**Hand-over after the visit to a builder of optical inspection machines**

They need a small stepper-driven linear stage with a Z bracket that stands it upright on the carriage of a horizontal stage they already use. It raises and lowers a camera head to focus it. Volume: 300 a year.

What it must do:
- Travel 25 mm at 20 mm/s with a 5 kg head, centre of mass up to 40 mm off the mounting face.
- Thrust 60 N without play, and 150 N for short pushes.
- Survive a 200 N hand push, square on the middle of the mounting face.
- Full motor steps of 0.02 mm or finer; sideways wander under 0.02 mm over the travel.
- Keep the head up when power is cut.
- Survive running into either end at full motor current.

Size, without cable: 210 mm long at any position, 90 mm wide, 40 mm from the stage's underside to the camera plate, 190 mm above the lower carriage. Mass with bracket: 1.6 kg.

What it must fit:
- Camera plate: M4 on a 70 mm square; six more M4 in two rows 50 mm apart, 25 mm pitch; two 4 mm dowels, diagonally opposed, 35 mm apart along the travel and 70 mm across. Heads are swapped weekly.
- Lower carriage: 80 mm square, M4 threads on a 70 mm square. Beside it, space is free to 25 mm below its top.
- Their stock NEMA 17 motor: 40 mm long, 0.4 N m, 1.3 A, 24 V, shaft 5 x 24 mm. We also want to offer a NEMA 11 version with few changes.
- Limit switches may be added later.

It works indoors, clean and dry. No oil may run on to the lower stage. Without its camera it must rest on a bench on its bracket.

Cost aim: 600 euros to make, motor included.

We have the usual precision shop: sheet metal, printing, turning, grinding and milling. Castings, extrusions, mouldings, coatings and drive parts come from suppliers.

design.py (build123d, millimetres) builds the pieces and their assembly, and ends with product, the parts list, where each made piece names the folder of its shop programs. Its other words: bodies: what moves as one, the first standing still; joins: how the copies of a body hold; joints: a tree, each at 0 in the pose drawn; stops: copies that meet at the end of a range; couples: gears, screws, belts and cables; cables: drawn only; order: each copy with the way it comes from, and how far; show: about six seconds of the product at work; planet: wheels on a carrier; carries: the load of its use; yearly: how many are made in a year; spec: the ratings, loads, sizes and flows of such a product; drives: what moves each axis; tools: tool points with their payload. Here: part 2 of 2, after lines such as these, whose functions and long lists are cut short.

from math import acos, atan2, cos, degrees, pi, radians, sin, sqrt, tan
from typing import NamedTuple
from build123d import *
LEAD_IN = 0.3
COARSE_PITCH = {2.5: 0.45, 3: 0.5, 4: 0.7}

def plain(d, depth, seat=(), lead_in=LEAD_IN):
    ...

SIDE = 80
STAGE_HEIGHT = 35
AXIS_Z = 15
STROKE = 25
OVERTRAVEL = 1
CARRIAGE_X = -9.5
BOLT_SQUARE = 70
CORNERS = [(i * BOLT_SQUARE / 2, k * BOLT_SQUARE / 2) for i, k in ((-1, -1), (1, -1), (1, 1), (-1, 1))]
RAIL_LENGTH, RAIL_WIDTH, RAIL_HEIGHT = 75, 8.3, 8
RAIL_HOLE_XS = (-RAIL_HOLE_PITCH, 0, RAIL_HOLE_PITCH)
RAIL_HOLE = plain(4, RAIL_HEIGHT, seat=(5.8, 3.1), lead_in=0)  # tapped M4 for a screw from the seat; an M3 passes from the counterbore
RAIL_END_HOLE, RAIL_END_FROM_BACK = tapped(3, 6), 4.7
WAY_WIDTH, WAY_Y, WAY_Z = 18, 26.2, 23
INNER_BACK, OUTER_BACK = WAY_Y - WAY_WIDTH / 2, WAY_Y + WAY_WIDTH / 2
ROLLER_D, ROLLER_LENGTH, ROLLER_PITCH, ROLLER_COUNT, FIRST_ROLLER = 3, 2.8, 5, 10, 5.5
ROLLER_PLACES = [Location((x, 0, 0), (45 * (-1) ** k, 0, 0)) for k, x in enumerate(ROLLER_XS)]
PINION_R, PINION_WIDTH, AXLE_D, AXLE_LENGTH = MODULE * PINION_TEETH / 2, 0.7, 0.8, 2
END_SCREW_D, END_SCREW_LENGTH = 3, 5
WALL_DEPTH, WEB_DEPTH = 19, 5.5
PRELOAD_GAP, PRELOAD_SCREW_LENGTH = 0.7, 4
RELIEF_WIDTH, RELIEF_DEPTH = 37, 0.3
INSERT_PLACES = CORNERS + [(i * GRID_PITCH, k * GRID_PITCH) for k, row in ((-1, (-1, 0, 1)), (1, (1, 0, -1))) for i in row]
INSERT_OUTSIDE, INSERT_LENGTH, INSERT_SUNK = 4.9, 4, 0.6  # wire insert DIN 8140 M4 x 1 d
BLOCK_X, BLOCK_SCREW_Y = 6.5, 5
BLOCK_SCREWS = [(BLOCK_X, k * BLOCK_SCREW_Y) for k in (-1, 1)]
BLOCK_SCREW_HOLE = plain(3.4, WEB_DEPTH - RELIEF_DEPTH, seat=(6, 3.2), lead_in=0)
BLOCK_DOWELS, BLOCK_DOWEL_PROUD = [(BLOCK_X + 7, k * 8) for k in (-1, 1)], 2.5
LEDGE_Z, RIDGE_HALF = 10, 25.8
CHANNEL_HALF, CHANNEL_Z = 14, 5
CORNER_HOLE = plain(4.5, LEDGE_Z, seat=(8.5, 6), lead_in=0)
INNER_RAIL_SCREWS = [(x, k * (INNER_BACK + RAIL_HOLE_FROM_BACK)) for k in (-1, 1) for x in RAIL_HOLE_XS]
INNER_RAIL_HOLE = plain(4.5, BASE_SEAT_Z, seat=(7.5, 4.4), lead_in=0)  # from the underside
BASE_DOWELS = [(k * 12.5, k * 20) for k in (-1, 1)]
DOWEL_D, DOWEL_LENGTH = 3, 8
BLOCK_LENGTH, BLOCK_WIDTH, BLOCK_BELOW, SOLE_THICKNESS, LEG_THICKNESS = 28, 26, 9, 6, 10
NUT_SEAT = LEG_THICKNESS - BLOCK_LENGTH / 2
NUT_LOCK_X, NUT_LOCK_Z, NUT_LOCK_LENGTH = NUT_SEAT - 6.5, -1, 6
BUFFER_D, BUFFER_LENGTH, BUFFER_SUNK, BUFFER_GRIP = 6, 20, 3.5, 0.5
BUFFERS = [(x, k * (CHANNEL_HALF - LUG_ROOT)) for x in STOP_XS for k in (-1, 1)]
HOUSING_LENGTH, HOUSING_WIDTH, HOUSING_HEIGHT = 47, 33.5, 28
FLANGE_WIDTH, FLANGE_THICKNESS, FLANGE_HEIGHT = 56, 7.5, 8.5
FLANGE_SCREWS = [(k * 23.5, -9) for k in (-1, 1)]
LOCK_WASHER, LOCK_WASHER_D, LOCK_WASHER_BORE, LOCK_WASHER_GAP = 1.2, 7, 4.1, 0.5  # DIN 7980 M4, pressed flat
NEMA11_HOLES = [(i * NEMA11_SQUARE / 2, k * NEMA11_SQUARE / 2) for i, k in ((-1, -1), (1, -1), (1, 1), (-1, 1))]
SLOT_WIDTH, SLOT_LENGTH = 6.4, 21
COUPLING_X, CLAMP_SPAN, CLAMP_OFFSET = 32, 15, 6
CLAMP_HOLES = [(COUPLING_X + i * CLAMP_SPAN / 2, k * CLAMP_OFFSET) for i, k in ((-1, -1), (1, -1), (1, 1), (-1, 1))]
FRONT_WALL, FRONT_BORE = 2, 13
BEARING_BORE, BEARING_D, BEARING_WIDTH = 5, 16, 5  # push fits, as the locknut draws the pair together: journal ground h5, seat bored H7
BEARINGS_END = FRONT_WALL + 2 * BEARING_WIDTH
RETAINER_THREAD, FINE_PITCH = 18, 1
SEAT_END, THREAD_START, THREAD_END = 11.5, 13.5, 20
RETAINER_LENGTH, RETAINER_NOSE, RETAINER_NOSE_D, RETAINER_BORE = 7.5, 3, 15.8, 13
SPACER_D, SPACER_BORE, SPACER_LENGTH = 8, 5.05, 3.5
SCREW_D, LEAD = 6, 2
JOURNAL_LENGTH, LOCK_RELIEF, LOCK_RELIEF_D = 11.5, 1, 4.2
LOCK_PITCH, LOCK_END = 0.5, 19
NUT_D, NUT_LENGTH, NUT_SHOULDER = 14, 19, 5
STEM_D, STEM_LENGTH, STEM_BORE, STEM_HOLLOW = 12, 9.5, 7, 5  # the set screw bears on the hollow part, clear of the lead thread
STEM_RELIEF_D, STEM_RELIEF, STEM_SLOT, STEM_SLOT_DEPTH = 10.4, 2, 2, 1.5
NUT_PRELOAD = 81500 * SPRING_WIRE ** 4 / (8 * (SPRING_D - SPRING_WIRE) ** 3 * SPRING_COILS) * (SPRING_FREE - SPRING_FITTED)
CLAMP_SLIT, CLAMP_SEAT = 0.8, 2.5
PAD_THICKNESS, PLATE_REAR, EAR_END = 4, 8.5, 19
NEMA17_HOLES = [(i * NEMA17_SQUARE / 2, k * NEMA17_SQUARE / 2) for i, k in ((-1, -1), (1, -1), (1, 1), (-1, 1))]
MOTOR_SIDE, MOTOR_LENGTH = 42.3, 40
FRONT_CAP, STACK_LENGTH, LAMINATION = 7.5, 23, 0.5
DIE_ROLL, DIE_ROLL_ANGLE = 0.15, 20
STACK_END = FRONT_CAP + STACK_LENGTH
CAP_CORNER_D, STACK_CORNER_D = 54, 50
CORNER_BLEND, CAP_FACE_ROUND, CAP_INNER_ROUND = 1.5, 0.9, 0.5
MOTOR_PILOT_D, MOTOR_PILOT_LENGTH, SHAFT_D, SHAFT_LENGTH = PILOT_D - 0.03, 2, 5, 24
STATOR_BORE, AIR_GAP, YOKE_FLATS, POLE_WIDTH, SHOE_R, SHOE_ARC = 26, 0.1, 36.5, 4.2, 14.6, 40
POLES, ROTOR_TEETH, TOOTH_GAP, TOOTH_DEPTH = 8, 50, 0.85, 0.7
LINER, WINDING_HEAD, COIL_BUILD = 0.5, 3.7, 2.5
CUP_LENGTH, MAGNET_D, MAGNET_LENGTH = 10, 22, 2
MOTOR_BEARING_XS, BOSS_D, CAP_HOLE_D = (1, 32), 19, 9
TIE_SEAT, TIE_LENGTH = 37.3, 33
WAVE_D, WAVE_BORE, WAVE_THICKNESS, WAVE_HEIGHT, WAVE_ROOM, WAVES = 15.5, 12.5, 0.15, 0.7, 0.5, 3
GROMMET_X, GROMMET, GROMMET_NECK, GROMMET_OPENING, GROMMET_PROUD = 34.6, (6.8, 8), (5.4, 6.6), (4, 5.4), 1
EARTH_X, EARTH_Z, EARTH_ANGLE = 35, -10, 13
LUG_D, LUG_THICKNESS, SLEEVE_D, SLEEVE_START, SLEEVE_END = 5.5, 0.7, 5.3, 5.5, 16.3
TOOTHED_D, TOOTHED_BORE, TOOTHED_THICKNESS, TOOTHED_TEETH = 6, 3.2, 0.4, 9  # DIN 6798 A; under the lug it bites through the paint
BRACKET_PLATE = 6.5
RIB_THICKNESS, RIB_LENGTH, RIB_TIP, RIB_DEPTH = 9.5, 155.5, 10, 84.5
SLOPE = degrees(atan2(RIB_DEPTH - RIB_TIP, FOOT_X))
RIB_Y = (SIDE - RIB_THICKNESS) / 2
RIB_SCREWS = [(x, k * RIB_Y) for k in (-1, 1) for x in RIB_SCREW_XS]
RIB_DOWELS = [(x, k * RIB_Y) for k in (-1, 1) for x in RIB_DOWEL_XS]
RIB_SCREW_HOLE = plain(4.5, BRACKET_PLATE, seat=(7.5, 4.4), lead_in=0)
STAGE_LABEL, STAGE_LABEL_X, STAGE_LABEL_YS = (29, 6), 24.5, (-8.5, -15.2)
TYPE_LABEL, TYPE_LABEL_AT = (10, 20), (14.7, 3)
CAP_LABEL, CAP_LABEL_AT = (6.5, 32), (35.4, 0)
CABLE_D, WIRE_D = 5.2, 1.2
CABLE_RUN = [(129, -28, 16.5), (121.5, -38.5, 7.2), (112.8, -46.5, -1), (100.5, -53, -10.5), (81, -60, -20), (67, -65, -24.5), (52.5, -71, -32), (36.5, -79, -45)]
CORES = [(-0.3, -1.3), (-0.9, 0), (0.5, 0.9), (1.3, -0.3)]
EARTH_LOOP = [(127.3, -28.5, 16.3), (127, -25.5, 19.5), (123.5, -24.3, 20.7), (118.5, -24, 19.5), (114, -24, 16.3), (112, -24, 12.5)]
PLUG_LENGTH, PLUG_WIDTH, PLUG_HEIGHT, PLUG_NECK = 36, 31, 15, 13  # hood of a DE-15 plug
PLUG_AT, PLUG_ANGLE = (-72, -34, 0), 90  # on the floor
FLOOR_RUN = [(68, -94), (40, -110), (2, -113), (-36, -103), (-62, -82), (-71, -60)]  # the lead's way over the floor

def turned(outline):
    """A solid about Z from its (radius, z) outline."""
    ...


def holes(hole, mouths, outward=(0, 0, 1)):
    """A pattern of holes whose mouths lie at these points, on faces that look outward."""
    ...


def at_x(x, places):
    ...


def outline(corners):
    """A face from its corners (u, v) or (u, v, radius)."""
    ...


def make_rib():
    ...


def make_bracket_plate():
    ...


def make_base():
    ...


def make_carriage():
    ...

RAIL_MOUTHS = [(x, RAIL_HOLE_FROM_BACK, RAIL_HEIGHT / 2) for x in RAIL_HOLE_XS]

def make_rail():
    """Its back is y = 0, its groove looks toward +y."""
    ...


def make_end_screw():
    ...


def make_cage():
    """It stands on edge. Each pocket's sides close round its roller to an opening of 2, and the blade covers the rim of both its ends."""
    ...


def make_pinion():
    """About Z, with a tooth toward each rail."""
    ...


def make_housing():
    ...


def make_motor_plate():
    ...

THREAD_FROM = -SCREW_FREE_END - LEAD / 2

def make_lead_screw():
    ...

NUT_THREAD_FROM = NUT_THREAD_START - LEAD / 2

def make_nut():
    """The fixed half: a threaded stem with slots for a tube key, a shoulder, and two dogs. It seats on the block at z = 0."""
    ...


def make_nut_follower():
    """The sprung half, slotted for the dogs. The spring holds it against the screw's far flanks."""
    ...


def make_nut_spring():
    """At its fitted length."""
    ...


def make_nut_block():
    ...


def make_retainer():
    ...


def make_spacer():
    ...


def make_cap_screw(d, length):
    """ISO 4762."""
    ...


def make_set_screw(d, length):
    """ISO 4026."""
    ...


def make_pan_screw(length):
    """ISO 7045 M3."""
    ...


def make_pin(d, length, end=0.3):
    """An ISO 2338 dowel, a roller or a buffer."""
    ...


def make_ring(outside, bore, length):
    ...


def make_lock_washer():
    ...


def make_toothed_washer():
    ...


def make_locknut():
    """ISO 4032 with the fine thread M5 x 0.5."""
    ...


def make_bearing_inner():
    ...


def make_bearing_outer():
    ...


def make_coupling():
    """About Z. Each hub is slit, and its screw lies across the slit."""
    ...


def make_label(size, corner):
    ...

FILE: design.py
def make_earth_lug():
    """A ring tongue on z = 0, with its barrel toward -x."""
    with BuildPart() as lug:
        with BuildSketch():
            Circle(LUG_D / 2)
            Rectangle(SLEEVE_START, 3, align=(Align.MAX, Align.CENTER))
            Circle(1.6, mode=Mode.SUBTRACT)
        extrude(amount=LUG_THICKNESS)
        with BuildSketch(Plane.YZ.offset(1 - SLEEVE_START)):
            with Locations((0, SLEEVE_D / 4)):
                Rectangle(3, SLEEVE_D / 2)
        extrude(amount=-1)
        with BuildSketch(Plane.YZ.offset(-SLEEVE_START)):
            with Locations((0, SLEEVE_D / 2)):
                Circle(1.75)
                Circle(WIRE_D / 2 + 0.1, mode=Mode.SUBTRACT)
        extrude(amount=-5)
    return lug.part


def make_earth_sleeve():
    with BuildPart() as sleeve:
        with BuildSketch(Plane.YZ.offset(-SLEEVE_START)):
            with Locations((0, SLEEVE_D / 2)):
                Circle(SLEEVE_D / 2)
                Circle(1.75, mode=Mode.SUBTRACT)
        extrude(amount=SLEEVE_START - SLEEVE_END)
    return sleeve.part


def make_plug():
    """It lies on z = 0; the cable enters at x = 0, and the keyed D shell looks toward +x."""
    with BuildPart() as plug:
        with BuildSketch():
            half = [(0, -PLUG_NECK / 2), (6, -PLUG_NECK / 2), (PLUG_LENGTH / 2, -PLUG_WIDTH / 2), (PLUG_LENGTH, -PLUG_WIDTH / 2)]
            add(outline(half + [(x, -y) for x, y in reversed(half)]))
        extrude(amount=PLUG_HEIGHT)
        chamfer([edge for face in plug.faces().filter_by(Axis.Z) for edge in face.edges()], 1)
        with BuildSketch(Plane.YZ.offset(PLUG_LENGTH)) as shell:
            with Locations((0, PLUG_HEIGHT / 2)):
                Trapezoid(18.5, 9, 80)
            fillet(shell.vertices(), 2.5)
            offset(amount=-0.4, mode=Mode.SUBTRACT)
            for row in (-1, 0, 1):
                with Locations((0.57 if row else -0.57, PLUG_HEIGHT / 2 + 2 * row)):
                    with GridLocations(2.29, 0, 5, 1):
                        Circle(0.38)
            with Locations((-12.5, PLUG_HEIGHT / 2), (12.5, PLUG_HEIGHT / 2)):
                Circle(1.4)
        extrude(amount=5.9)
        add(holes(plain(CABLE_D, 10, lead_in=0), [(0, 0, PLUG_HEIGHT / 2)], (-1, 0, 0)), mode=Mode.SUBTRACT)
    return plug.part


# ---------------------------------------------------------------- the bought motor, about X
def motor_section(corner_d):
    with BuildSketch() as section:
        Rectangle(MOTOR_SIDE, MOTOR_SIDE)
        Circle(corner_d / 2, mode=Mode.INTERSECT)
        fillet(section.vertices(), CORNER_BLEND)
    return section.sketch


def yoke_room(flats=YOKE_FLATS):
    with BuildSketch() as room:
        RegularPolygon(flats / 2, POLES, major_radius=False, rotation=180 / POLES)
    return room.sketch


def make_motor_front_cap():
    with BuildPart() as cap:
        with BuildSketch(Plane.YZ):
            add(motor_section(CAP_CORNER_D))
        extrude(amount=FRONT_CAP)
        fillet(cap.faces().sort_by(Axis.X)[0].edges(), CAP_FACE_ROUND)
        fillet(cap.faces().sort_by(Axis.X)[-1].edges(), CAP_INNER_ROUND)
        with BuildSketch(Plane.YZ):
            Circle(MOTOR_PILOT_D / 2)
        extrude(amount=-MOTOR_PILOT_LENGTH)
        chamfer(cap.faces().sort_by(Axis.X)[0].edges(), LEAD_IN)
        with BuildSketch(Plane.YZ.offset(FRONT_CAP)):
            add(yoke_room())
            Circle(BOSS_D / 2, mode=Mode.SUBTRACT)
        extrude(amount=-WINDING_HEAD - 0.5, mode=Mode.SUBTRACT)
        add(holes(plain(CAP_HOLE_D, FRONT_CAP + MOTOR_PILOT_LENGTH, seat=(BEARING_D, FRONT_CAP - MOTOR_BEARING_XS[0])), [(FRONT_CAP, 0, 0)], (1, 0, 0)), mode=Mode.SUBTRACT)
        add(holes(plain(3, FRONT_CAP, lead_in=0), at_x(FRONT_CAP, NEMA17_HOLES), (1, 0, 0)), mode=Mode.SUBTRACT)
    return cap.part


def make_motor_stator():
    """The stack of laminations, with eight poles of six teeth."""
    with BuildSketch() as room:
        add(yoke_room())
        with PolarLocations(YOKE_FLATS / 2, POLES):
            Rectangle(YOKE_FLATS - STATOR_BORE, POLE_WIDTH, mode=Mode.SUBTRACT)
        Circle(SHOE_R, mode=Mode.SUBTRACT)
        Circle(STATOR_BORE / 2)
        with PolarLocations(SHOE_R, POLES, start_angle=180 / POLES):
            Rectangle(4, 2 * SHOE_R * sin(radians(180 / POLES - SHOE_ARC / 2)))
        for pole in range(POLES):
            with PolarLocations(STATOR_BORE / 2, 5, 360 * (pole / POLES - 2 / ROTOR_TEETH), 5 * 360 / ROTOR_TEETH):
                Rectangle(2 * TOOTH_DEPTH, TOOTH_GAP)
        with Locations(*NEMA17_HOLES):
            Circle(1.6)
    with BuildPart() as sheet:
        with BuildSketch(Plane.YZ):
            add(motor_section(STACK_CORNER_D))
        extrude(amount=LAMINATION)
        for end in (0, -1):
            face = sheet.faces().sort_by(Axis.X)[end]
            chamfer(face.edges(), DIE_ROLL * tan(radians(DIE_ROLL_ANGLE)), DIE_ROLL, reference=face)
    with BuildPart() as stator:
        with Locations(*[(FRONT_CAP + k * LAMINATION, 0, 0) for k in range(round(STACK_LENGTH / LAMINATION))]):
            add(sheet.part)
        with BuildSketch(Plane.YZ.offset(FRONT_CAP)):
            add(room.sketch)
        extrude(amount=STACK_LENGTH, mode=Mode.SUBTRACT)
    return stator.part


STACK_MIDDLE = FRONT_CAP + STACK_LENGTH / 2


def make_motor_insulator():
    """An eight-sided wall, and a lined bobbin round each pole."""
    length, reach = STACK_LENGTH + 2 * WINDING_HEAD, YOKE_FLATS / 2 - SHOE_R
    middle = Plane.YZ.offset(STACK_MIDDLE)
    with BuildPart() as insulator:
        with BuildSketch(middle):
            add(yoke_room())
            add(yoke_room(YOKE_FLATS - 2 * LINER), mode=Mode.SUBTRACT)
            with PolarLocations(SHOE_R + LINER / 2, POLES):
                Rectangle(LINER, POLE_WIDTH + 2 * (LINER + COIL_BUILD))
        extrude(amount=length / 2, both=True)
        with BuildSketch(middle):
            with PolarLocations(SHOE_R + reach / 2, POLES):
                Rectangle(reach, POLE_WIDTH + 2 * LINER)
        extrude(amount=STACK_LENGTH / 2 + LINER, both=True)
        with BuildSketch(middle):
            with PolarLocations(SHOE_R + reach / 2, POLES):
                Rectangle(reach + 1, POLE_WIDTH)
        extrude(amount=STACK_LENGTH / 2, both=True, mode=Mode.SUBTRACT)
    return insulator.part


def make_motor_coil():
    """The winding of the pole that points along +z."""
    length, width = STACK_LENGTH + 2 * LINER, POLE_WIDTH + 2 * LINER
    with BuildPart() as coil:
        with BuildSketch(Plane.XY.offset(SHOE_R + LINER)):
            with Locations((STACK_MIDDLE, 0)):
                RectangleRounded(length + 2 * COIL_BUILD, width + 2 * COIL_BUILD, COIL_BUILD)
                Rectangle(length, width, mode=Mode.SUBTRACT)
        extrude(amount=YOKE_FLATS / 2 - SHOE_R - 2 * LINER)
    return coil.part


def make_motor_rear_cap():
    floor = MOTOR_BEARING_XS[1] + BEARING_WIDTH + WAVE_ROOM
    with BuildPart() as cap:
        with BuildSketch(Plane.YZ.offset(STACK_END)):
            add(motor_section(CAP_CORNER_D))
        extrude(amount=MOTOR_LENGTH - STACK_END)
        fillet(cap.faces().sort_by(Axis.X)[-1].edges(), CAP_FACE_ROUND)
        with BuildSketch(Plane.YZ.offset(STACK_END)):
            add(yoke_room())
            Circle(BOSS_D / 2, mode=Mode.SUBTRACT)
        extrude(amount=floor - STACK_END, mode=Mode.SUBTRACT)
        add(holes(plain(CAP_HOLE_D, MOTOR_LENGTH - STACK_END, seat=(BEARING_D, floor - STACK_END)), [(STACK_END, 0, 0)], (-1, 0, 0)), mode=Mode.SUBTRACT)
        add(holes(plain(3.2, MOTOR_LENGTH - STACK_END, seat=(6, MOTOR_LENGTH - TIE_SEAT), lead_in=0), at_x(MOTOR_LENGTH, NEMA17_HOLES), (1, 0, 0)), mode=Mode.SUBTRACT)
        add(holes(plain(3, 6, lead_in=0), [(EARTH_X, -MOTOR_SIDE / 2, EARTH_Z)], (0, -1, 0)), mode=Mode.SUBTRACT)
        with BuildSketch(Plane.XZ.offset(MOTOR_SIDE / 2)):
            with Locations((GROMMET_X, 0)):
                Rectangle(*GROMMET_NECK)
        extrude(amount=(YOKE_FLATS - MOTOR_SIDE) / 2, mode=Mode.SUBTRACT)
    return cap.part


def make_motor_grommet():
    with BuildPart() as grommet:
        for size, amount in ((GROMMET, GROMMET_PROUD), (GROMMET_NECK, (YOKE_FLATS - MOTOR_SIDE) / 2)):
            with BuildSketch(Plane.XZ.offset(MOTOR_SIDE / 2)):
                with Locations((GROMMET_X, 0)):
                    Rectangle(*size)
                    RectangleRounded(*GROMMET_OPENING, 0.5, mode=Mode.SUBTRACT)
            extrude(amount=amount)
    return grommet.part


BOARD_X, BOARD_THICKNESS, BOARD_Y = STACK_END + WINDING_HEAD, 0.8, -15
LEAD_ZS = [(k - 1.5) * (WIRE_D + 0.1) for k in range(4)]


def make_motor_board():
    """The terminal board, where the coils meet the four leads."""
    with BuildPart() as board:
        with BuildSketch(Plane.YZ.offset(BOARD_X)):
            with Locations((BOARD_Y, 0)):
                RectangleRounded(6, 13, 1)
        extrude(amount=BOARD_THICKNESS)
    return board.part


def make_motor_shaft():
    """With the spacers that stand between the rotor and its bearings."""
    r, front, rear = SHAFT_D / 2, MOTOR_BEARING_XS[0] + BEARING_WIDTH, MOTOR_BEARING_XS[1]
    half = CUP_LENGTH + MAGNET_LENGTH / 2
    steps = [(0, -SHAFT_LENGTH), (r - LEAD_IN, -SHAFT_LENGTH), (r, LEAD_IN - SHAFT_LENGTH), (r, front), (4, front), (4, STACK_MIDDLE - half), (r, STACK_MIDDLE - half),
             (r, STACK_MIDDLE + half), (4, STACK_MIDDLE + half), (4, rear), (r, rear), (r, MOTOR_LENGTH - 2), (0, MOTOR_LENGTH - 2)]
    return turned(steps)


def make_wave_washer():
    """Taller than its room behind the rear bearing, which it pushes forward."""
    rise, steps = (WAVE_HEIGHT - WAVE_THICKNESS) / 2, 8
    with BuildPart() as washer:
        for wave in range(WAVES):
            for k in range(steps + 1):
                with BuildSketch(Plane.XZ.rotated((0, 0, 360 * (wave + k / steps) / WAVES))):
                    with Locations((WAVE_BORE / 2, rise * (1 - cos(radians(360 * k / steps))))):
                        Rectangle((WAVE_D - WAVE_BORE) / 2, WAVE_THICKNESS, align=(Align.MIN, Align.MIN))
            loft()
    return washer.part


def make_rotor_cup():
    with BuildPart() as cup:
        with BuildSketch():
            Circle(STATOR_BORE / 2 - AIR_GAP)
            with PolarLocations(STATOR_BORE / 2 - AIR_GAP, ROTOR_TEETH):
                Rectangle(2 * TOOTH_DEPTH, TOOTH_GAP, mode=Mode.SUBTRACT)
            Circle(SHAFT_D / 2, mode=Mode.SUBTRACT)
        extrude(amount=CUP_LENGTH)
    return cup.part


# ---------------------------------------------------------------- places
POSE = Rot(0, -SLOPE, 0) * Pos(SIDE / 2, 0, BRACKET_PLATE + RIB_TIP)  # the ribs' tips stand at the origin, their slanted edges on the floor
TO_PLUS_X, TO_MINUS_X, TO_PLUS_Y, TO_MINUS_Y, UPSIDE_DOWN = (0, 90, 0), (0, -90, 0), (-90, 0, 0), (90, 0, 0), (180, 0, 0)
HOUSING_X = SIDE / 2
PLATE_X = HOUSING_X + HOUSING_LENGTH
MOTOR_X = PLATE_X + PLATE_REAR
SCREW_X = HOUSING_X + FRONT_WALL
NUT_X = CARRIAGE_X + BLOCK_X + NUT_SEAT
SCREW_SPIN = 360 * (SCREW_X + THREAD_FROM + LEAD / 2 - NUT_X - NUT_THREAD_FROM) / LEAD % 360
MOTOR = POSE * Pos(MOTOR_X, 0, AXIS_Z)
EARTH = MOTOR * Location((EARTH_X, -MOTOR_SIDE / 2 - TOOTHED_THICKNESS, EARTH_Z), TO_MINUS_Y) * Rot(0, 0, -EARTH_ANGLE)
RAILS = [
    POSE * Location((0, -INNER_BACK, WAY_Z), (0, 0, 180)),
    POSE * Location((0, INNER_BACK, WAY_Z)),
    POSE * Location((CARRIAGE_X, -OUTER_BACK, WAY_Z), (0, 180, 0)),
    POSE * Location((CARRIAGE_X, OUTER_BACK, WAY_Z), UPSIDE_DOWN),
]
CAGES = [POSE * Pos(CARRIAGE_X / 2, k * WAY_Y, WAY_Z) for k in (-1, 1)]
ROLLERS = [cage * at for cage in CAGES for at in ROLLER_PLACES]
PINIONS = [cage * Rot(0, 0, sense * degrees(CARRIAGE_X / 2 / PINION_R)) for cage, sense in zip(CAGES, (1, -1))]
PLUG = Location(PLUG_AT, (0, 0, PLUG_ANGLE))


def place(x, y, z, turn=(0, 0, 0)):
    """A place given in stage coordinates."""
    return POSE * Location((x, y, z), turn)


def on_axis(x, spin=0):
    """On the screw's axis, with z toward the motor."""
    return place(x, 0, AXIS_Z, TO_PLUS_X) * Rot(0, 0, spin)


if __name__ == "__main__":
    rib, rail, cage, end_screw, pinion = make_rib(), make_rail(), make_cage(), make_end_screw(), make_pinion()
    dowel, buffer, roller = make_pin(DOWEL_D, DOWEL_LENGTH), make_pin(BUFFER_D, BUFFER_LENGTH, 0.5), make_pin(ROLLER_D, ROLLER_LENGTH, 0.15)
    m4x10, m4x16, m4x20, m3x8, m3x10 = make_cap_screw(4, 10), make_cap_screw(4, 16), make_cap_screw(4, 20), make_cap_screw(3, 8), make_cap_screw(3, 10)
    long_screw, clamp_screw, set_screw, tie_screw = make_cap_screw(2.5, 30), make_cap_screw(2.5, 8), make_set_screw(3, PRELOAD_SCREW_LENGTH), make_pan_screw(TIE_LENGTH)
    lock_washer, insert = make_lock_washer(), make_ring(INSERT_OUTSIDE, 4, INSERT_LENGTH)
    inner, outer, coil, cup = make_bearing_inner(), make_bearing_outer(), make_motor_coil(), make_rotor_cup()
    stage_label = make_label(STAGE_LABEL, 1.5)

    assembly = Compound(children=[
        place(0, 0, 0) * make_base(),  # Base-1
        *[place(-SIDE / 2, k * RIB_Y, -BRACKET_PLATE, TO_MINUS_Y) * rib for k in (-1, 1)],  # Rib
        place(0, 0, 0) * make_bracket_plate(),  # Bracket plate-1
        *[place(x, y, -BRACKET_PLATE - DOWEL_LENGTH / 2) * dowel for x, y in RIB_DOWELS],  # Dowel
        *[place(x, y, -DOWEL_LENGTH / 2) * dowel for x, y in BASE_DOWELS],  # Dowel
        *[place(CARRIAGE_X + x, y, STAGE_HEIGHT - WEB_DEPTH + BLOCK_DOWEL_PROUD - DOWEL_LENGTH) * dowel for x, y in BLOCK_DOWELS],  # Dowel
        *[place(x, y, CHANNEL_Z - BUFFER_SUNK) * buffer for x, y in BUFFERS],  # Buffer
        *[place(x, y, -RIB_SCREW_HOLE.seat[1]) * m4x10 for x, y in RIB_SCREWS],  # Rib screw
        *[place(x, y, LEDGE_Z - CORNER_HOLE.seat[1]) * m4x10 for x, y in CORNERS],  # Base screw
        *[at * rail for at in RAILS],  # Rail
        *[place(x, y, INNER_RAIL_HOLE.seat[1], UPSIDE_DOWN) * m4x20 for x, y in INNER_RAIL_SCREWS],  # Inner rail screw
        *[at * Pos(x, y, z - RAIL_HOLE.seat[1]) * m3x10 for at in RAILS[2:] for x, y, z in RAIL_MOUTHS],  # Rail screw
        *[at * Location((k * RAIL_LENGTH / 2, RAIL_END_FROM_BACK, 0), (0, k * 90, 0)) * end_screw for at in RAILS for k in (-1, 1)],  # End screw
        *[at * cage for at in CAGES],  # Cage
        *[at * pinion for at in PINIONS],  # Pinion
        *[at * Pos(0, 0, -ROLLER_LENGTH / 2) * roller for at in ROLLERS],  # Roller
        place(CARRIAGE_X, 0, STAGE_HEIGHT) * make_carriage(),  # Carriage-1
        *[place(CARRIAGE_X + x, y, STAGE_HEIGHT - INSERT_SUNK - INSERT_LENGTH) * insert for x, y in INSERT_PLACES],  # Wire insert
        *[place(CARRIAGE_X + x, OUTER_BACK + PRELOAD_SCREW_LENGTH, WAY_Z, TO_PLUS_Y) * set_screw for x in RAIL_HOLE_XS],  # Preload screw
        *[place(CARRIAGE_X + x, y, STAGE_HEIGHT - RELIEF_DEPTH - BLOCK_SCREW_HOLE.seat[1]) * m3x8 for x, y in BLOCK_SCREWS],  # Block screw
        *[place(CARRIAGE_X + STAGE_LABEL_X, y, STAGE_HEIGHT - RELIEF_DEPTH) * stage_label for y in STAGE_LABEL_YS],  # Stage label
        place(CARRIAGE_X + BLOCK_X, 0, AXIS_Z) * make_nut_block(),  # Nut block-1
        on_axis(NUT_X) * make_nut(),  # Nut-1
        place(CARRIAGE_X + BLOCK_X + NUT_LOCK_X, -STEM_D / 2 - NUT_LOCK_LENGTH, AXIS_Z + NUT_LOCK_Z, TO_MINUS_Y) * make_set_screw(3, NUT_LOCK_LENGTH),  # Nut set screw-1
        on_axis(NUT_X) * make_nut_follower(),  # Nut follower-1
        on_axis(NUT_X + NUT_SHOULDER) * make_nut_spring(),  # Nut spring-1
        place(HOUSING_X, 0, AXIS_Z) * make_housing(),  # Drive housing-1
        *[place(HOUSING_X + FLANGE_THICKNESS, y, AXIS_Z + z, TO_PLUS_X) * lock_washer for y, z in FLANGE_SCREWS],  # Lock washer
        *[place(HOUSING_X + FLANGE_THICKNESS + LOCK_WASHER, y, AXIS_Z + z, TO_PLUS_X) * m4x16 for y, z in FLANGE_SCREWS],  # Flange screw
        on_axis(SCREW_X, SCREW_SPIN) * make_lead_screw(),  # Lead screw-1
        *[on_axis(SCREW_X + k * BEARING_WIDTH) * outer for k in (0, 1)],  # Bearing outer ring
        *[on_axis(SCREW_X + k * BEARING_WIDTH) * inner for k in (0, 1)],  # Bearing inner ring
        on_axis(HOUSING_X + BEARINGS_END) * make_retainer(),  # Bearing retainer-1
        on_axis(HOUSING_X + BEARINGS_END) * make_spacer(),  # Spacer-1
        on_axis(HOUSING_X + BEARINGS_END + SPACER_LENGTH) * make_locknut(),  # Locknut-1
        on_axis(HOUSING_X + COUPLING_X) * make_coupling(),  # Coupling-1
        *[place(HOUSING_X + x, y, AXIS_Z + CLAMP_SEAT) * clamp_screw for x, y in CLAMP_HOLES[::2]],  # Clamp screw
        place(PLATE_X, 0, AXIS_Z) * make_motor_plate(),  # Motor plate-1
        *[place(HOUSING_X + SLOT_LENGTH, y, AXIS_Z + z, TO_MINUS_X) * long_screw for y, z in NEMA11_HOLES],  # Long screw
        *[place(PLATE_X + PAD_THICKNESS, y, AXIS_Z + z, TO_MINUS_X) * m3x8 for y, z in NEMA17_HOLES],  # Motor screw
        MOTOR * make_motor_front_cap(),  # Motor front cap-1
        MOTOR * make_motor_stator(),  # Motor stator-1
        MOTOR * make_motor_insulator(),  # Motor insulator-1
        *[MOTOR * Rot(k * 360 / POLES, 0, 0) * coil for k in range(POLES)],  # Motor coil
        MOTOR * make_motor_rear_cap(),  # Motor rear cap-1
        MOTOR * make_motor_board(),  # Motor terminal board-1
        MOTOR * make_motor_grommet(),  # Motor grommet-1
        *[MOTOR * Location((TIE_SEAT, y, z), TO_PLUS_X) * tie_screw for y, z in NEMA17_HOLES],  # Motor tie screw
        *[on_axis(MOTOR_X + x) * outer for x in MOTOR_BEARING_XS],  # Motor bearing outer ring
        on_axis(MOTOR_X + MOTOR_BEARING_XS[1] + BEARING_WIDTH) * make_wave_washer(),  # Motor wave washer-1
        on_axis(MOTOR_X) * make_motor_shaft(),  # Motor shaft-1
        *[on_axis(MOTOR_X + x) * inner for x in MOTOR_BEARING_XS],  # Motor bearing inner ring
        on_axis(MOTOR_X + STACK_MIDDLE - MAGNET_LENGTH / 2 - CUP_LENGTH) * cup,  # Motor rotor cup-1
        on_axis(MOTOR_X + STACK_MIDDLE + MAGNET_LENGTH / 2, 180 / ROTOR_TEETH) * cup,  # Motor rotor cup-2
        on_axis(MOTOR_X + STACK_MIDDLE - MAGNET_LENGTH / 2) * make_ring(MAGNET_D, SHAFT_D, MAGNET_LENGTH),  # Motor magnet-1
        MOTOR * Pos(*TYPE_LABEL_AT, MOTOR_SIDE / 2) * make_label(TYPE_LABEL, 0.3),  # Type label-1
        MOTOR * Pos(*CAP_LABEL_AT, MOTOR_SIDE / 2) * make_label(CAP_LABEL, 1.5),  # Cap label-1
        EARTH * Pos(0, 0, -TOOTHED_THICKNESS) * make_toothed_washer(),  # Toothed washer-1
        EARTH * make_earth_lug(),  # Earth lug-1
        EARTH * make_earth_sleeve(),  # Earth sleeve-1
        EARTH * Pos(0, 0, LUG_THICKNESS) * make_pan_screw(5),  # Earth screw-1
        PLUG * make_plug(),  # Plug-1
    ])


# ---------------------------------------------------------------- product
def point(x, y, z):
    """A point of the stage, as it lies."""
    return list((POSE * Pos(x, y, z)).position)


def way(x, y, z):
    """A direction of the stage, as it lies."""
    return list((Rot(0, -SLOPE, 0) * Pos(x, y, z)).position)


def copies(name, first, last=None):
    """Copies 1 to first, or first to last."""
    return [f"{name}-{k}" for k in (range(first, last + 1) if last else range(1, first + 1))]


def thread(d, pitch, start, end, male=False):
    return {"male": male, "d": d, "pitch": pitch, "from": list(start), "to": list(end)}


def put(names, direction=None, travel=0, **more):
    step = {"put": [names] if isinstance(names, str) else names, **more}
    return {**step, "from": way(*direction), "travel": travel} if direction else step

def cable(d, finish, points):
    """A lead through these points of the frame, running smoothly from one to the next."""
    spots = [Vector(*p) for p in points]
    ways = [(spots[min(k + 1, len(spots) - 1)] - spots[max(k - 1, 0)]).normalized() for k in range(len(spots))]
    return {"d": d, "finish": finish, "through": [["frame", list(p), list(w)] for p, w in zip(spots, ways)]}


def phase_lead(z, core):
    """From the terminal board through the grommet to its place in the cable's jacket."""
    x = MOTOR_X + BOARD_X + BOARD_THICKNESS + WIRE_D / 2
    mouth, onward = Vector(CABLE_RUN[0]), (Vector(CABLE_RUN[1]) - Vector(CABLE_RUN[0])).normalized()
    inside = Plane(mouth, onward.cross(Vector(DOWN)), onward).from_local_coords((*core, 0))
    return [point(*p) for p in ((x, BOARD_Y, AXIS_Z + z), (x, -MOTOR_SIDE / 2 + 2, AXIS_Z + z), (x, -MOTOR_SIDE / 2 - GROMMET_PROUD, AXIS_Z + z), inside, inside + onward * 4)]


def anodised(folder, **more):
    return {"folder": folder, "material": "aluminium 6061-T6", "finish": "#24242b anodised aluminium", **more}


def black_screw(size):
    return {"bought": f"ISO4762 {size}", "finish": "blackened steel"}


STEPPER = "NEMA 17 two-phase hybrid stepper motor LV172, 1.8 deg, 0.4 N m, 1.3 A, 24 V"
BEARING = "angular contact ball bearing 725, 5 x 16 x 5, of a preloaded pair"
TERMINAL = "ring terminal M3 with heat-shrink sleeve"
WAY = "crossed roller way, size 3, 75 long, 60 HRC and ground, with loaded cage, anti-creep rack and pinion, and end screws"
NUT = f"anti-backlash nut Tr 6 x 2, PTFE-filled acetal, stem M12 x 1, axial spring preload {NUT_PRELOAD:.0f} N"


def motor_part(material, finish, grams, **more):
    return {"bought": STEPPER, "material": material, "finish": finish, "grams": grams, **more}


UP, DOWN, MOTOR_END, FREE_END, FAR_SIDE, NEAR_SIDE = (0, 0, 1), (0, 0, -1), (1, 0, 0), (-1, 0, 0), (0, 1, 0), (0, -1, 0)
TRAVEL = [k * (STROKE / 2 + OVERTRAVEL) - CARRIAGE_X for k in (-1, 1)]
MOTOR_CASE = ["Motor front cap-1", "Motor stator-1", "Motor insulator-1", *copies("Motor coil", POLES), "Motor rear cap-1", "Motor terminal board-1",
              "Motor grommet-1", *copies("Motor tie screw", 4), *copies("Motor bearing outer ring", 2), "Motor wave washer-1"]
MOTOR_ROTOR = ["Motor shaft-1", *copies("Motor bearing inner ring", 2), *copies("Motor rotor cup", 2), "Motor magnet-1"]
ROLLING = [(k + 1, at, *(("near cage", "Rail-1", 1) if k < ROLLER_COUNT else ("far cage", "Rail-2", -1))) for k, at in enumerate(ROLLERS)]
NUT_PARTS = ["Nut-1", "Nut follower-1", "Nut spring-1"]
TABLE = ["Carriage-1", *copies("Rail", 3, 4), *copies("Rail screw", 6), *copies("End screw", 5, 8), *copies("Wire insert", len(INSERT_PLACES)),
         *copies("Preload screw", 3), *copies("Block screw", 2), *copies("Dowel", 7, 8), "Nut block-1"]
CARRIAGE = [*TABLE, *NUT_PARTS, "Nut set screw-1"]
WAYS = [[f"Cage-{k}", f"Pinion-{k}", *copies("Roller", (k - 1) * ROLLER_COUNT + 1, k * ROLLER_COUNT),
         *(copy for rail in (k, k + 2) for copy in (f"Rail-{rail}", *copies("End screw", 2 * rail - 1, 2 * rail)))] for k in (1, 2)]
GEARED = [(1, "near", 1), (2, "far", -1)]
# Before the drive goes in, the carriage is rolled toward the motor to uncover two of the base's screws
ROLLED = {copy: way(share * (STROKE / 2 - CARRIAGE_X), 0, 0)
          for share, group in ((1, TABLE), (0.5, copies("Cage", 2) + copies("Pinion", 2) + copies("Roller", 2 * ROLLER_COUNT))) for copy in group}

product = {
    "name": "Stepper-driven miniature linear stage on a Z bracket",
    "yearly": 300,
    "pieces": {
        "Base": anodised("base"),
        "Rib": anodised("rib"),
        "Bracket plate": anodised("bracket_plate"),
        "Carriage": anodised("carriage"),
        "Drive housing": anodised("drive_housing", threads=[thread(RETAINER_THREAD, FINE_PITCH, (THREAD_END, 0, 0), (THREAD_START, 0, 0))]),
        "Motor plate": anodised("motor_plate"),
        "Nut block": anodised("nut_block", threads=[thread(STEM_D, FINE_PITCH, (NUT_SEAT, 0, 0), (NUT_SEAT - LEG_THICKNESS, 0, 0))]),
        "Lead screw": {"folder": "lead_screw", "material": "stainless steel 303", "finish": "#1c1c1e paint",  # a PTFE coat, which runs dry
                       "threads": [thread(BEARING_BORE, LOCK_PITCH, (0, 0, LOCK_END), (0, 0, JOURNAL_LENGTH + LOCK_RELIEF), True)]},
        "Bearing retainer": {"folder": "bearing_retainer", "material": "stainless steel 303", "finish": "stainless steel",
                             "threads": [thread(RETAINER_THREAD, FINE_PITCH, (0, 0, RETAINER_LENGTH), (0, 0, RETAINER_NOSE), True)]},
        "Spacer": {"folder": "spacer", "material": "stainless steel 303", "finish": "stainless steel"},
        "Dowel": {"bought": f"ISO2338 {DOWEL_D}x{DOWEL_LENGTH}"},
        "Rail": {"bought": WAY, "material": "bearing steel 100Cr6", "finish": "steel", "grams": 33,
                 "threads": [*(thread(END_SCREW_D, COARSE_PITCH[3], (k * RAIL_LENGTH / 2, RAIL_END_FROM_BACK, 0), (k * (RAIL_LENGTH / 2 - RAIL_END_HOLE.depth), RAIL_END_FROM_BACK, 0)) for k in (-1, 1)),
                             *(thread(RAIL_HOLE.d, COARSE_PITCH[4], (x, y, -z), (x, y, z - RAIL_HOLE.seat[1])) for x, y, z in RAIL_MOUTHS)]},
        "End screw": {"bought": WAY, "material": "steel", "finish": "blackened steel", "grams": 1,
                      "threads": [thread(END_SCREW_D, COARSE_PITCH[3], (0, 0, 0), (0, 0, -END_SCREW_LENGTH), True)]},
        "Cage": {"bought": WAY, "material": "PA6", "finish": "black plastic", "grams": 0.4},
        "Roller": {"bought": WAY, "material": "bearing steel 100Cr6", "finish": "steel", "grams": 0.15},
        "Pinion": {"bought": WAY, "material": "stainless steel 420", "finish": "stainless steel", "grams": 0.13},
        "Nut": {"bought": NUT, "material": "acetal (POM)", "finish": "black plastic", "grams": 2,  # the grade is filled with PTFE
                "threads": [thread(STEM_D, FINE_PITCH, (0, 0, -STEM_RELIEF), (0, 0, -STEM_LENGTH), True)]},
        "Nut follower": {"bought": NUT, "material": "acetal (POM)", "finish": "black plastic", "grams": 1},
        "Nut spring": {"bought": NUT, "material": "spring steel", "finish": "zinc steel", "grams": 3.1},
        "Buffer": {"bought": f"polyurethane buffer pin {BUFFER_D} x {BUFFER_LENGTH}, 90 Shore A", "material": "TPU", "finish": "black rubber", "grams": 0.7},
        "Rib screw": black_screw("M4x10"),
        "Base screw": black_screw("M4x10"),
        "Flange screw": black_screw("M4x16"),
        "Rail screw": black_screw("M3x10"),
        "Inner rail screw": black_screw("M4x20"),
        "Block screw": black_screw("M3x8"),
        "Motor screw": black_screw("M3x8"),
        "Long screw": {"bought": "ISO4762 M2.5x30", "finish": "stainless steel"},
        "Clamp screw": black_screw("M2.5x8"),
        "Preload screw": {"bought": "ISO4026 M3x4", "finish": "blackened steel"},
        "Nut set screw": {"bought": f"ISO4026 M3x{NUT_LOCK_LENGTH}", "finish": "blackened steel"},
        "Earth screw": {"bought": "ISO7045 M3x5", "finish": "nickel"},
        "Toothed washer": {"bought": "serrated lock washer DIN 6798 A M3", "material": "spring steel", "finish": "zinc steel", "grams": 0.05},
        "Locknut": {"bought": "ISO4032 M5x0.5"},
        "Lock washer": {"bought": "spring lock washer DIN 7980 M4", "material": "spring steel", "finish": "blackened steel", "grams": 0.2},
        "Wire insert": {"bought": "wire thread insert DIN 8140 M4 x 4", "material": "stainless steel 304", "finish": "stainless steel", "grams": 0.15,
                        "threads": [thread(INSERT_OUTSIDE, COARSE_PITCH[4], (0, 0, INSERT_LENGTH), (0, 0, 0), True), thread(4, COARSE_PITCH[4], (0, 0, INSERT_LENGTH), (0, 0, 0))]},
        "Bearing outer ring": {"bought": BEARING, "material": "bearing steel 100Cr6", "finish": "steel", "grams": 3.4},
        "Bearing inner ring": {"bought": BEARING, "material": "bearing steel 100Cr6", "finish": "steel", "grams": 1.4},
        "Coupling": {"bought": "helical beam coupling 19 x 21, clamp hubs, bores 4 and 5, 1 N m", "material": "aluminium 7075-T6", "finish": "#24242b anodised aluminium", "grams": 12,
                     "threads": [thread(2.5, COARSE_PITCH[2.5], (CLAMP_SLIT / 2, k * CLAMP_OFFSET, k * CLAMP_SPAN / 2), (7, k * CLAMP_OFFSET, k * CLAMP_SPAN / 2)) for k in (-1, 1)]},
        "Motor front cap": motor_part("aluminium A380", "#26282a paint", 24, threads=[thread(3, COARSE_PITCH[3], (0, y, z), (FRONT_CAP, y, z)) for y, z in NEMA17_HOLES]),
        "Motor stator": motor_part("electrical steel M400-50A", "#222226 paint", 118),
        "Motor insulator": motor_part("PA6-GF30", "white plastic", 3),
        "Motor coil": motor_part("copper", "copper", 3),
        "Motor rear cap": motor_part("aluminium A380", "#26282a paint", 25, threads=[thread(3, COARSE_PITCH[3], (EARTH_X, -MOTOR_SIDE / 2, EARTH_Z), (EARTH_X, 6 - MOTOR_SIDE / 2, EARTH_Z))]),
        "Motor terminal board": motor_part("FR4", "green plastic", 0.2),
        "Motor grommet": motor_part("PA6", "grey plastic", 0.1),
        "Motor tie screw": motor_part("steel", "zinc steel", 1.9),
        "Motor bearing outer ring": motor_part("bearing steel 100Cr6", "steel", 3.4),
        "Motor bearing inner ring": motor_part("bearing steel 100Cr6", "steel", 1.4),
        "Motor wave washer": motor_part("spring steel", "blackened steel", 0.1, flexible=True),
        "Motor shaft": motor_part("stainless steel 303", "stainless steel", 10),
        "Motor rotor cup": motor_part("electrical steel M400-50A", "steel", 32),
        "Motor magnet": motor_part("neodymium", "nickel", 5),
        "Stage label": {"bought": "self-adhesive polyester label 29 x 6", "material": "PET", "finish": "white plastic", "grams": 0.03},
        "Type label": {"bought": "self-adhesive polyester label 20 x 10", "material": "PET", "finish": "white plastic", "grams": 0.03},
        "Cap label": {"bought": "self-adhesive polyester label 32 x 6.5", "material": "PET", "finish": "white plastic", "grams": 0.03},
        "Earth lug": {"bought": TERMINAL, "material": "copper", "finish": "zinc steel", "grams": 0.6},
        "Earth sleeve": {"bought": TERMINAL, "material": "PVC", "finish": "#d8cf5a plastic", "grams": 0.2},
        "Plug": {"bought": "DE-15 plug with hood, 3 A a pin", "material": "ABS", "finish": "grey plastic", "grams": 18},
    },
    "bodies": {
        "frame": ["Base-1"],
        "carriage": CARRIAGE + copies("Stage label", 2),
        "screw": ["Lead screw-1", *copies("Bearing inner ring", 2), "Spacer-1", "Locknut-1", "Coupling-1", *copies("Clamp screw", 2), *MOTOR_ROTOR],
        "near cage": ["Cage-1"],
        "far cage": ["Cage-2"],
        **{f"{side} pinion": [f"Pinion-{k}"] for k, side, _ in GEARED},
        **{f"roller {k}": [f"Roller-{k}"] for k, *_ in ROLLING},
    },
    "joins": [
        *[[pin, "Bracket plate-1", "press"] for pin in copies("Dowel", 6)],
        *[[pin, "Nut block-1", "press"] for pin in copies("Dowel", 7, 8)],
        *[[buffer, "Base-1", "press"] for buffer in copies("Buffer", len(BUFFERS))],
        ["Coupling-1", "Lead screw-1", "clamp"],
        ["Coupling-1", "Motor shaft-1", "clamp"],
        # Thread locker, on what turns, is set, or is shaken by the motor or the rollers
        ["Locknut-1", "Lead screw-1", "glue"],
        ["Bearing retainer-1", "Drive housing-1", "glue"],
        ["Nut set screw-1", "Nut block-1", "glue"],
        *[[screw, piece, "glue"] for name, count, piece in (("Preload screw", 3, "Carriage-1"), ("Block screw", 2, "Nut block-1"), ("Clamp screw", 2, "Coupling-1"),
                                                            ("Long screw", 4, "Motor plate-1"), ("Motor screw", 4, "Motor front cap-1")) for screw in copies(name, count)],
        # Self-adhesive
        *[[label, "Carriage-1", "glue"] for label in copies("Stage label", 2)],
        ["Type label-1", "Motor stator-1", "glue"],
        ["Cap label-1", "Motor rear cap-1", "glue"],
    ],
    "joints": [
        {"name": "travel", "type": "slide", "on": "frame", "moves": "carriage", "at": point(CARRIAGE_X, 0, WAY_Z), "axis": way(*MOTOR_END), "range": TRAVEL},
        {"name": "screw", "type": "hinge", "on": "frame", "moves": "screw", "at": point(SCREW_X + BEARING_WIDTH, 0, AXIS_Z), "axis": way(*MOTOR_END)},
        *[{"name": cage, "type": "slide", "on": "frame", "moves": cage, "at": point(CARRIAGE_X / 2, k * WAY_Y, WAY_Z), "axis": way(*MOTOR_END), "range": [end / 2 for end in TRAVEL]}
          for cage, k in (("near cage", -1), ("far cage", 1))],
        *[{"name": f"{side} pinion", "type": "hinge", "on": f"{side} cage", "moves": f"{side} pinion", "at": list(at.position), "axis": way(*UP)} for (_, side, _), at in zip(GEARED, PINIONS)],
        *[{"name": f"roller {k}", "type": "hinge", "on": cage, "moves": f"roller {k}", "at": list(at.position), "axis": list(Plane(at).z_dir)} for k, at, cage, *_ in ROLLING],
    ],
    "stops": [{"joint": "travel", "at": end, "between": ["Nut block-1", buffer]} for end, buffer in zip(TRAVEL, ("Buffer-1", "Buffer-3"))],  # each with the buffer beside it
    "couples": [
        {"follows": "screw", "drive": "travel", "ratio": -360 / LEAD, "between": ["Lead screw-1", "Nut-1"]},
        *[{"follows": f"{side} cage", "drive": "travel", "ratio": 0.5, "between": [f"Pinion-{k}", f"Rail-{k + 2}"], "planet": True} for k, side, _ in GEARED],
        *[{"follows": f"{side} pinion", "drive": f"{side} cage", "ratio": sense * degrees(1 / PINION_R), "between": [f"Pinion-{k}", f"Rail-{k}"], "planet": True} for k, side, sense in GEARED],
        *[{"follows": f"roller {k}", "drive": cage, "ratio": sense * degrees(2 / ROLLER_D), "between": [f"Roller-{k}", rail], "friction": True, "planet": True}
          for k, _, cage, rail, sense in ROLLING],
    ],
    # Rated is what the nut carries without play, peak its limit in running. With the nut's preload they ask 90 and 145 N mm of the motor,
    # which gives 250 at 20 mm/s and stalls at about 680 N. Without power 5 kg upright turns the screw with 16 N mm, against 28 of friction and 14 of detent torque.
    # The axis finds its zero on the motor end's buffers at 2 mm/s, with the drive turned down to 0.3 A: 90 N mm, which stalls at 145 N.
    "drives": [{"joint": "travel", "by": ["Motor stator-1", "Motor rotor cup-1"], "rated": 60, "peak": 150, "speed": 20, "brake": False}],
    "tools": [{"on": "Carriage-1", "at": point(CARRIAGE_X, 0, STAGE_HEIGHT), "payload_kg": 5}],
    # Supply: one rail, 24 V DC and fused at 2 A, to a microstepping drive in the cabinet, whose stop button cuts that rail.
    # The drive feeds each of the motor's two phases with 1.3 A through the plug (3 A a pin) and a shielded cable of four AWG 24 cores (3.5 A):
    # red and orange for phase A, white and yellow for phase B, to the motor's terminal board. The shield's red lead earths the motor's frame.
    # The stage runs open loop: it has no brake, encoder, limit switch or fan. The motor's grommet grips the leads; the jacket has no clamp.
    "cables": [
        cable(CABLE_D, "black rubber", [*(point(*p) for p in CABLE_RUN), *((x, y, CABLE_D / 2 + 0.7) for x, y in FLOOR_RUN),
                                        *((PLUG * Pos(x, 0, PLUG_HEIGHT / 2)).position for x in (-8, 8))]),
        *[cable(WIRE_D, f"{colour} plastic", phase_lead(z, core)) for colour, z, core in zip(("red", "orange", "white", "yellow"), LEAD_ZS, CORES)],
        cable(WIRE_D, "red plastic", [point(*p) for p in EARTH_LOOP] + [list((EARTH * Pos(x, 0, SLEEVE_D / 2)).position) for x in (-SLEEVE_END, -SLEEVE_START - 1)]),
    ],
    "order": [
        {"group": "motor", "steps": [
            put(MOTOR_CASE + MOTOR_ROTOR),
            put("Motor plate-1", FREE_END, 45),
            put(copies("Motor screw", 4), FREE_END, 20),
        ]},
        {"group": "block", "steps": [
            put("Nut block-1"),
            put(copies("Dowel", 7, 8), UP, 10),
        ]},
        {"group": "drive", "steps": [
            put("Drive housing-1"),
            put(["Bearing outer ring-1", "Bearing inner ring-1"], MOTOR_END, 50),
            put(["Bearing outer ring-2", "Bearing inner ring-2"], MOTOR_END, 45),
            put("Bearing retainer-1", MOTOR_END, 40),
            put("Lead screw-1", FREE_END, 35),
            put("Spacer-1", MOTOR_END, 40),
            put("Locknut-1", MOTOR_END, 35),  # to 1 N m, against the collar's hexagon
            put("Coupling-1", MOTOR_END, 30),
            put("@motor", MOTOR_END, 25),
            put(copies("Long screw", 4), FREE_END, 100),
            put(copies("Clamp screw", 2), UP, 25),
            put(NUT_PARTS, FREE_END, 16 * LEAD, lead=LEAD, at=point(NUT_X, 0, AXIS_Z)),  # off its arbor, which keeps the spring squeezed
        ]},
        {"group": "base", "steps": [
            put("Base-1"),
            put(copies("Buffer", len(BUFFERS)), UP, 30),
        ]},
        {"group": "plate", "steps": [
            put("Bracket plate-1"),
            put(copies("Dowel", 4), DOWN, 10),
            put(copies("Dowel", 5, 6), UP, 10),
        ]},
        {"group": "stage", "steps": [
            put("Carriage-1"),
            put(copies("Wire insert", 10), UP, 10),
            put("@block", DOWN, 20),
            put(copies("Block screw", 2), UP, 15),
            # The carriage now lies on its back. Each way goes in whole, clipped together with its pinion in mesh
            *[put(parts, DOWN, 15) for parts in WAYS],
            put(copies("Rail screw", 6), DOWN, 20),
            put("@base", DOWN, 30),
            put(copies("Inner rail screw", 6), DOWN, 30),
            put(copies("Preload screw", 3), FAR_SIDE, 10),  # they push Rail-4 in, whose screws are then tightened through the base
        ]},
        put(copies("Rib", 2)),  # in a square fixture
        put("@plate", UP, 15),
        put(copies("Rib screw", 4), UP, 20),
        put("@stage", UP, 10),
        put(["Base screw-2", "Base screw-3"], UP, 40),
        put(["Base screw-1", "Base screw-4"], UP, 40, aside=ROLLED),
        put("@drive", MOTOR_END, 65),  # a tube key, from the channel's open end, screws the nut's stem into the block; the lead screw turns with it
        put("Nut set screw-1", NEAR_SIDE, 40),
        put(copies("Lock washer", 2), MOTOR_END, 10),
        # Stood motor up, with the carriage wound to the motor end, the housing centres on the nut; these are then tightened through the motor plate
        put(copies("Flange screw", 2), MOTOR_END, 20),
        put("Toothed washer-1", NEAR_SIDE, 25),
        put(["Earth lug-1", "Earth sleeve-1"], NEAR_SIDE, 25),
        put("Earth screw-1", NEAR_SIDE, 25),
        put([*copies("Stage label", 2), "Type label-1", "Cap label-1"], UP, 10),
        put("Plug-1", NEAR_SIDE, 10),
    ],
    "show": [
        {"move": {"travel": STROKE / 2 - CARRIAGE_X}, "seconds": 1.6},
        {"move": {"travel": -CARRIAGE_X}, "seconds": 1},
        {"move": {"travel": -STROKE / 2 - CARRIAGE_X}, "seconds": 1},
        {"move": {"travel": STROKE / 2 - CARRIAGE_X}, "seconds": 1.6},
        {"move": {"travel": 0}, "seconds": 1.4},
    ],
    "carries": [{"on": ["Carriage-1"], "newtons": 50}],
    "spec": {
        "grams": 1400,
        "mates": [["Carriage-1", f"holes {BOLT_SQUARE}"], ["Motor plate-1", "NEMA 17"]],
        "volts": 24,
        "watts": 8,
        "loads": [
            {"on": "Carriage-1", "newtons": 60, "way": way(*MOTOR_END), "at": point(CARRIAGE_X, 0, STAGE_HEIGHT)},
            {"on": "Carriage-1", "newtons": 200, "way": way(*DOWN), "at": point(CARRIAGE_X, 0, STAGE_HEIGHT)},
            {"joint": "travel", "newtons": 680},  # the motor stalled at a stop
        ],
        "work": [{"drive": "travel", "by": "motor", "out": "travel", "travel": STROKE, "newtons": 50, "rated": 60}],
    },
}
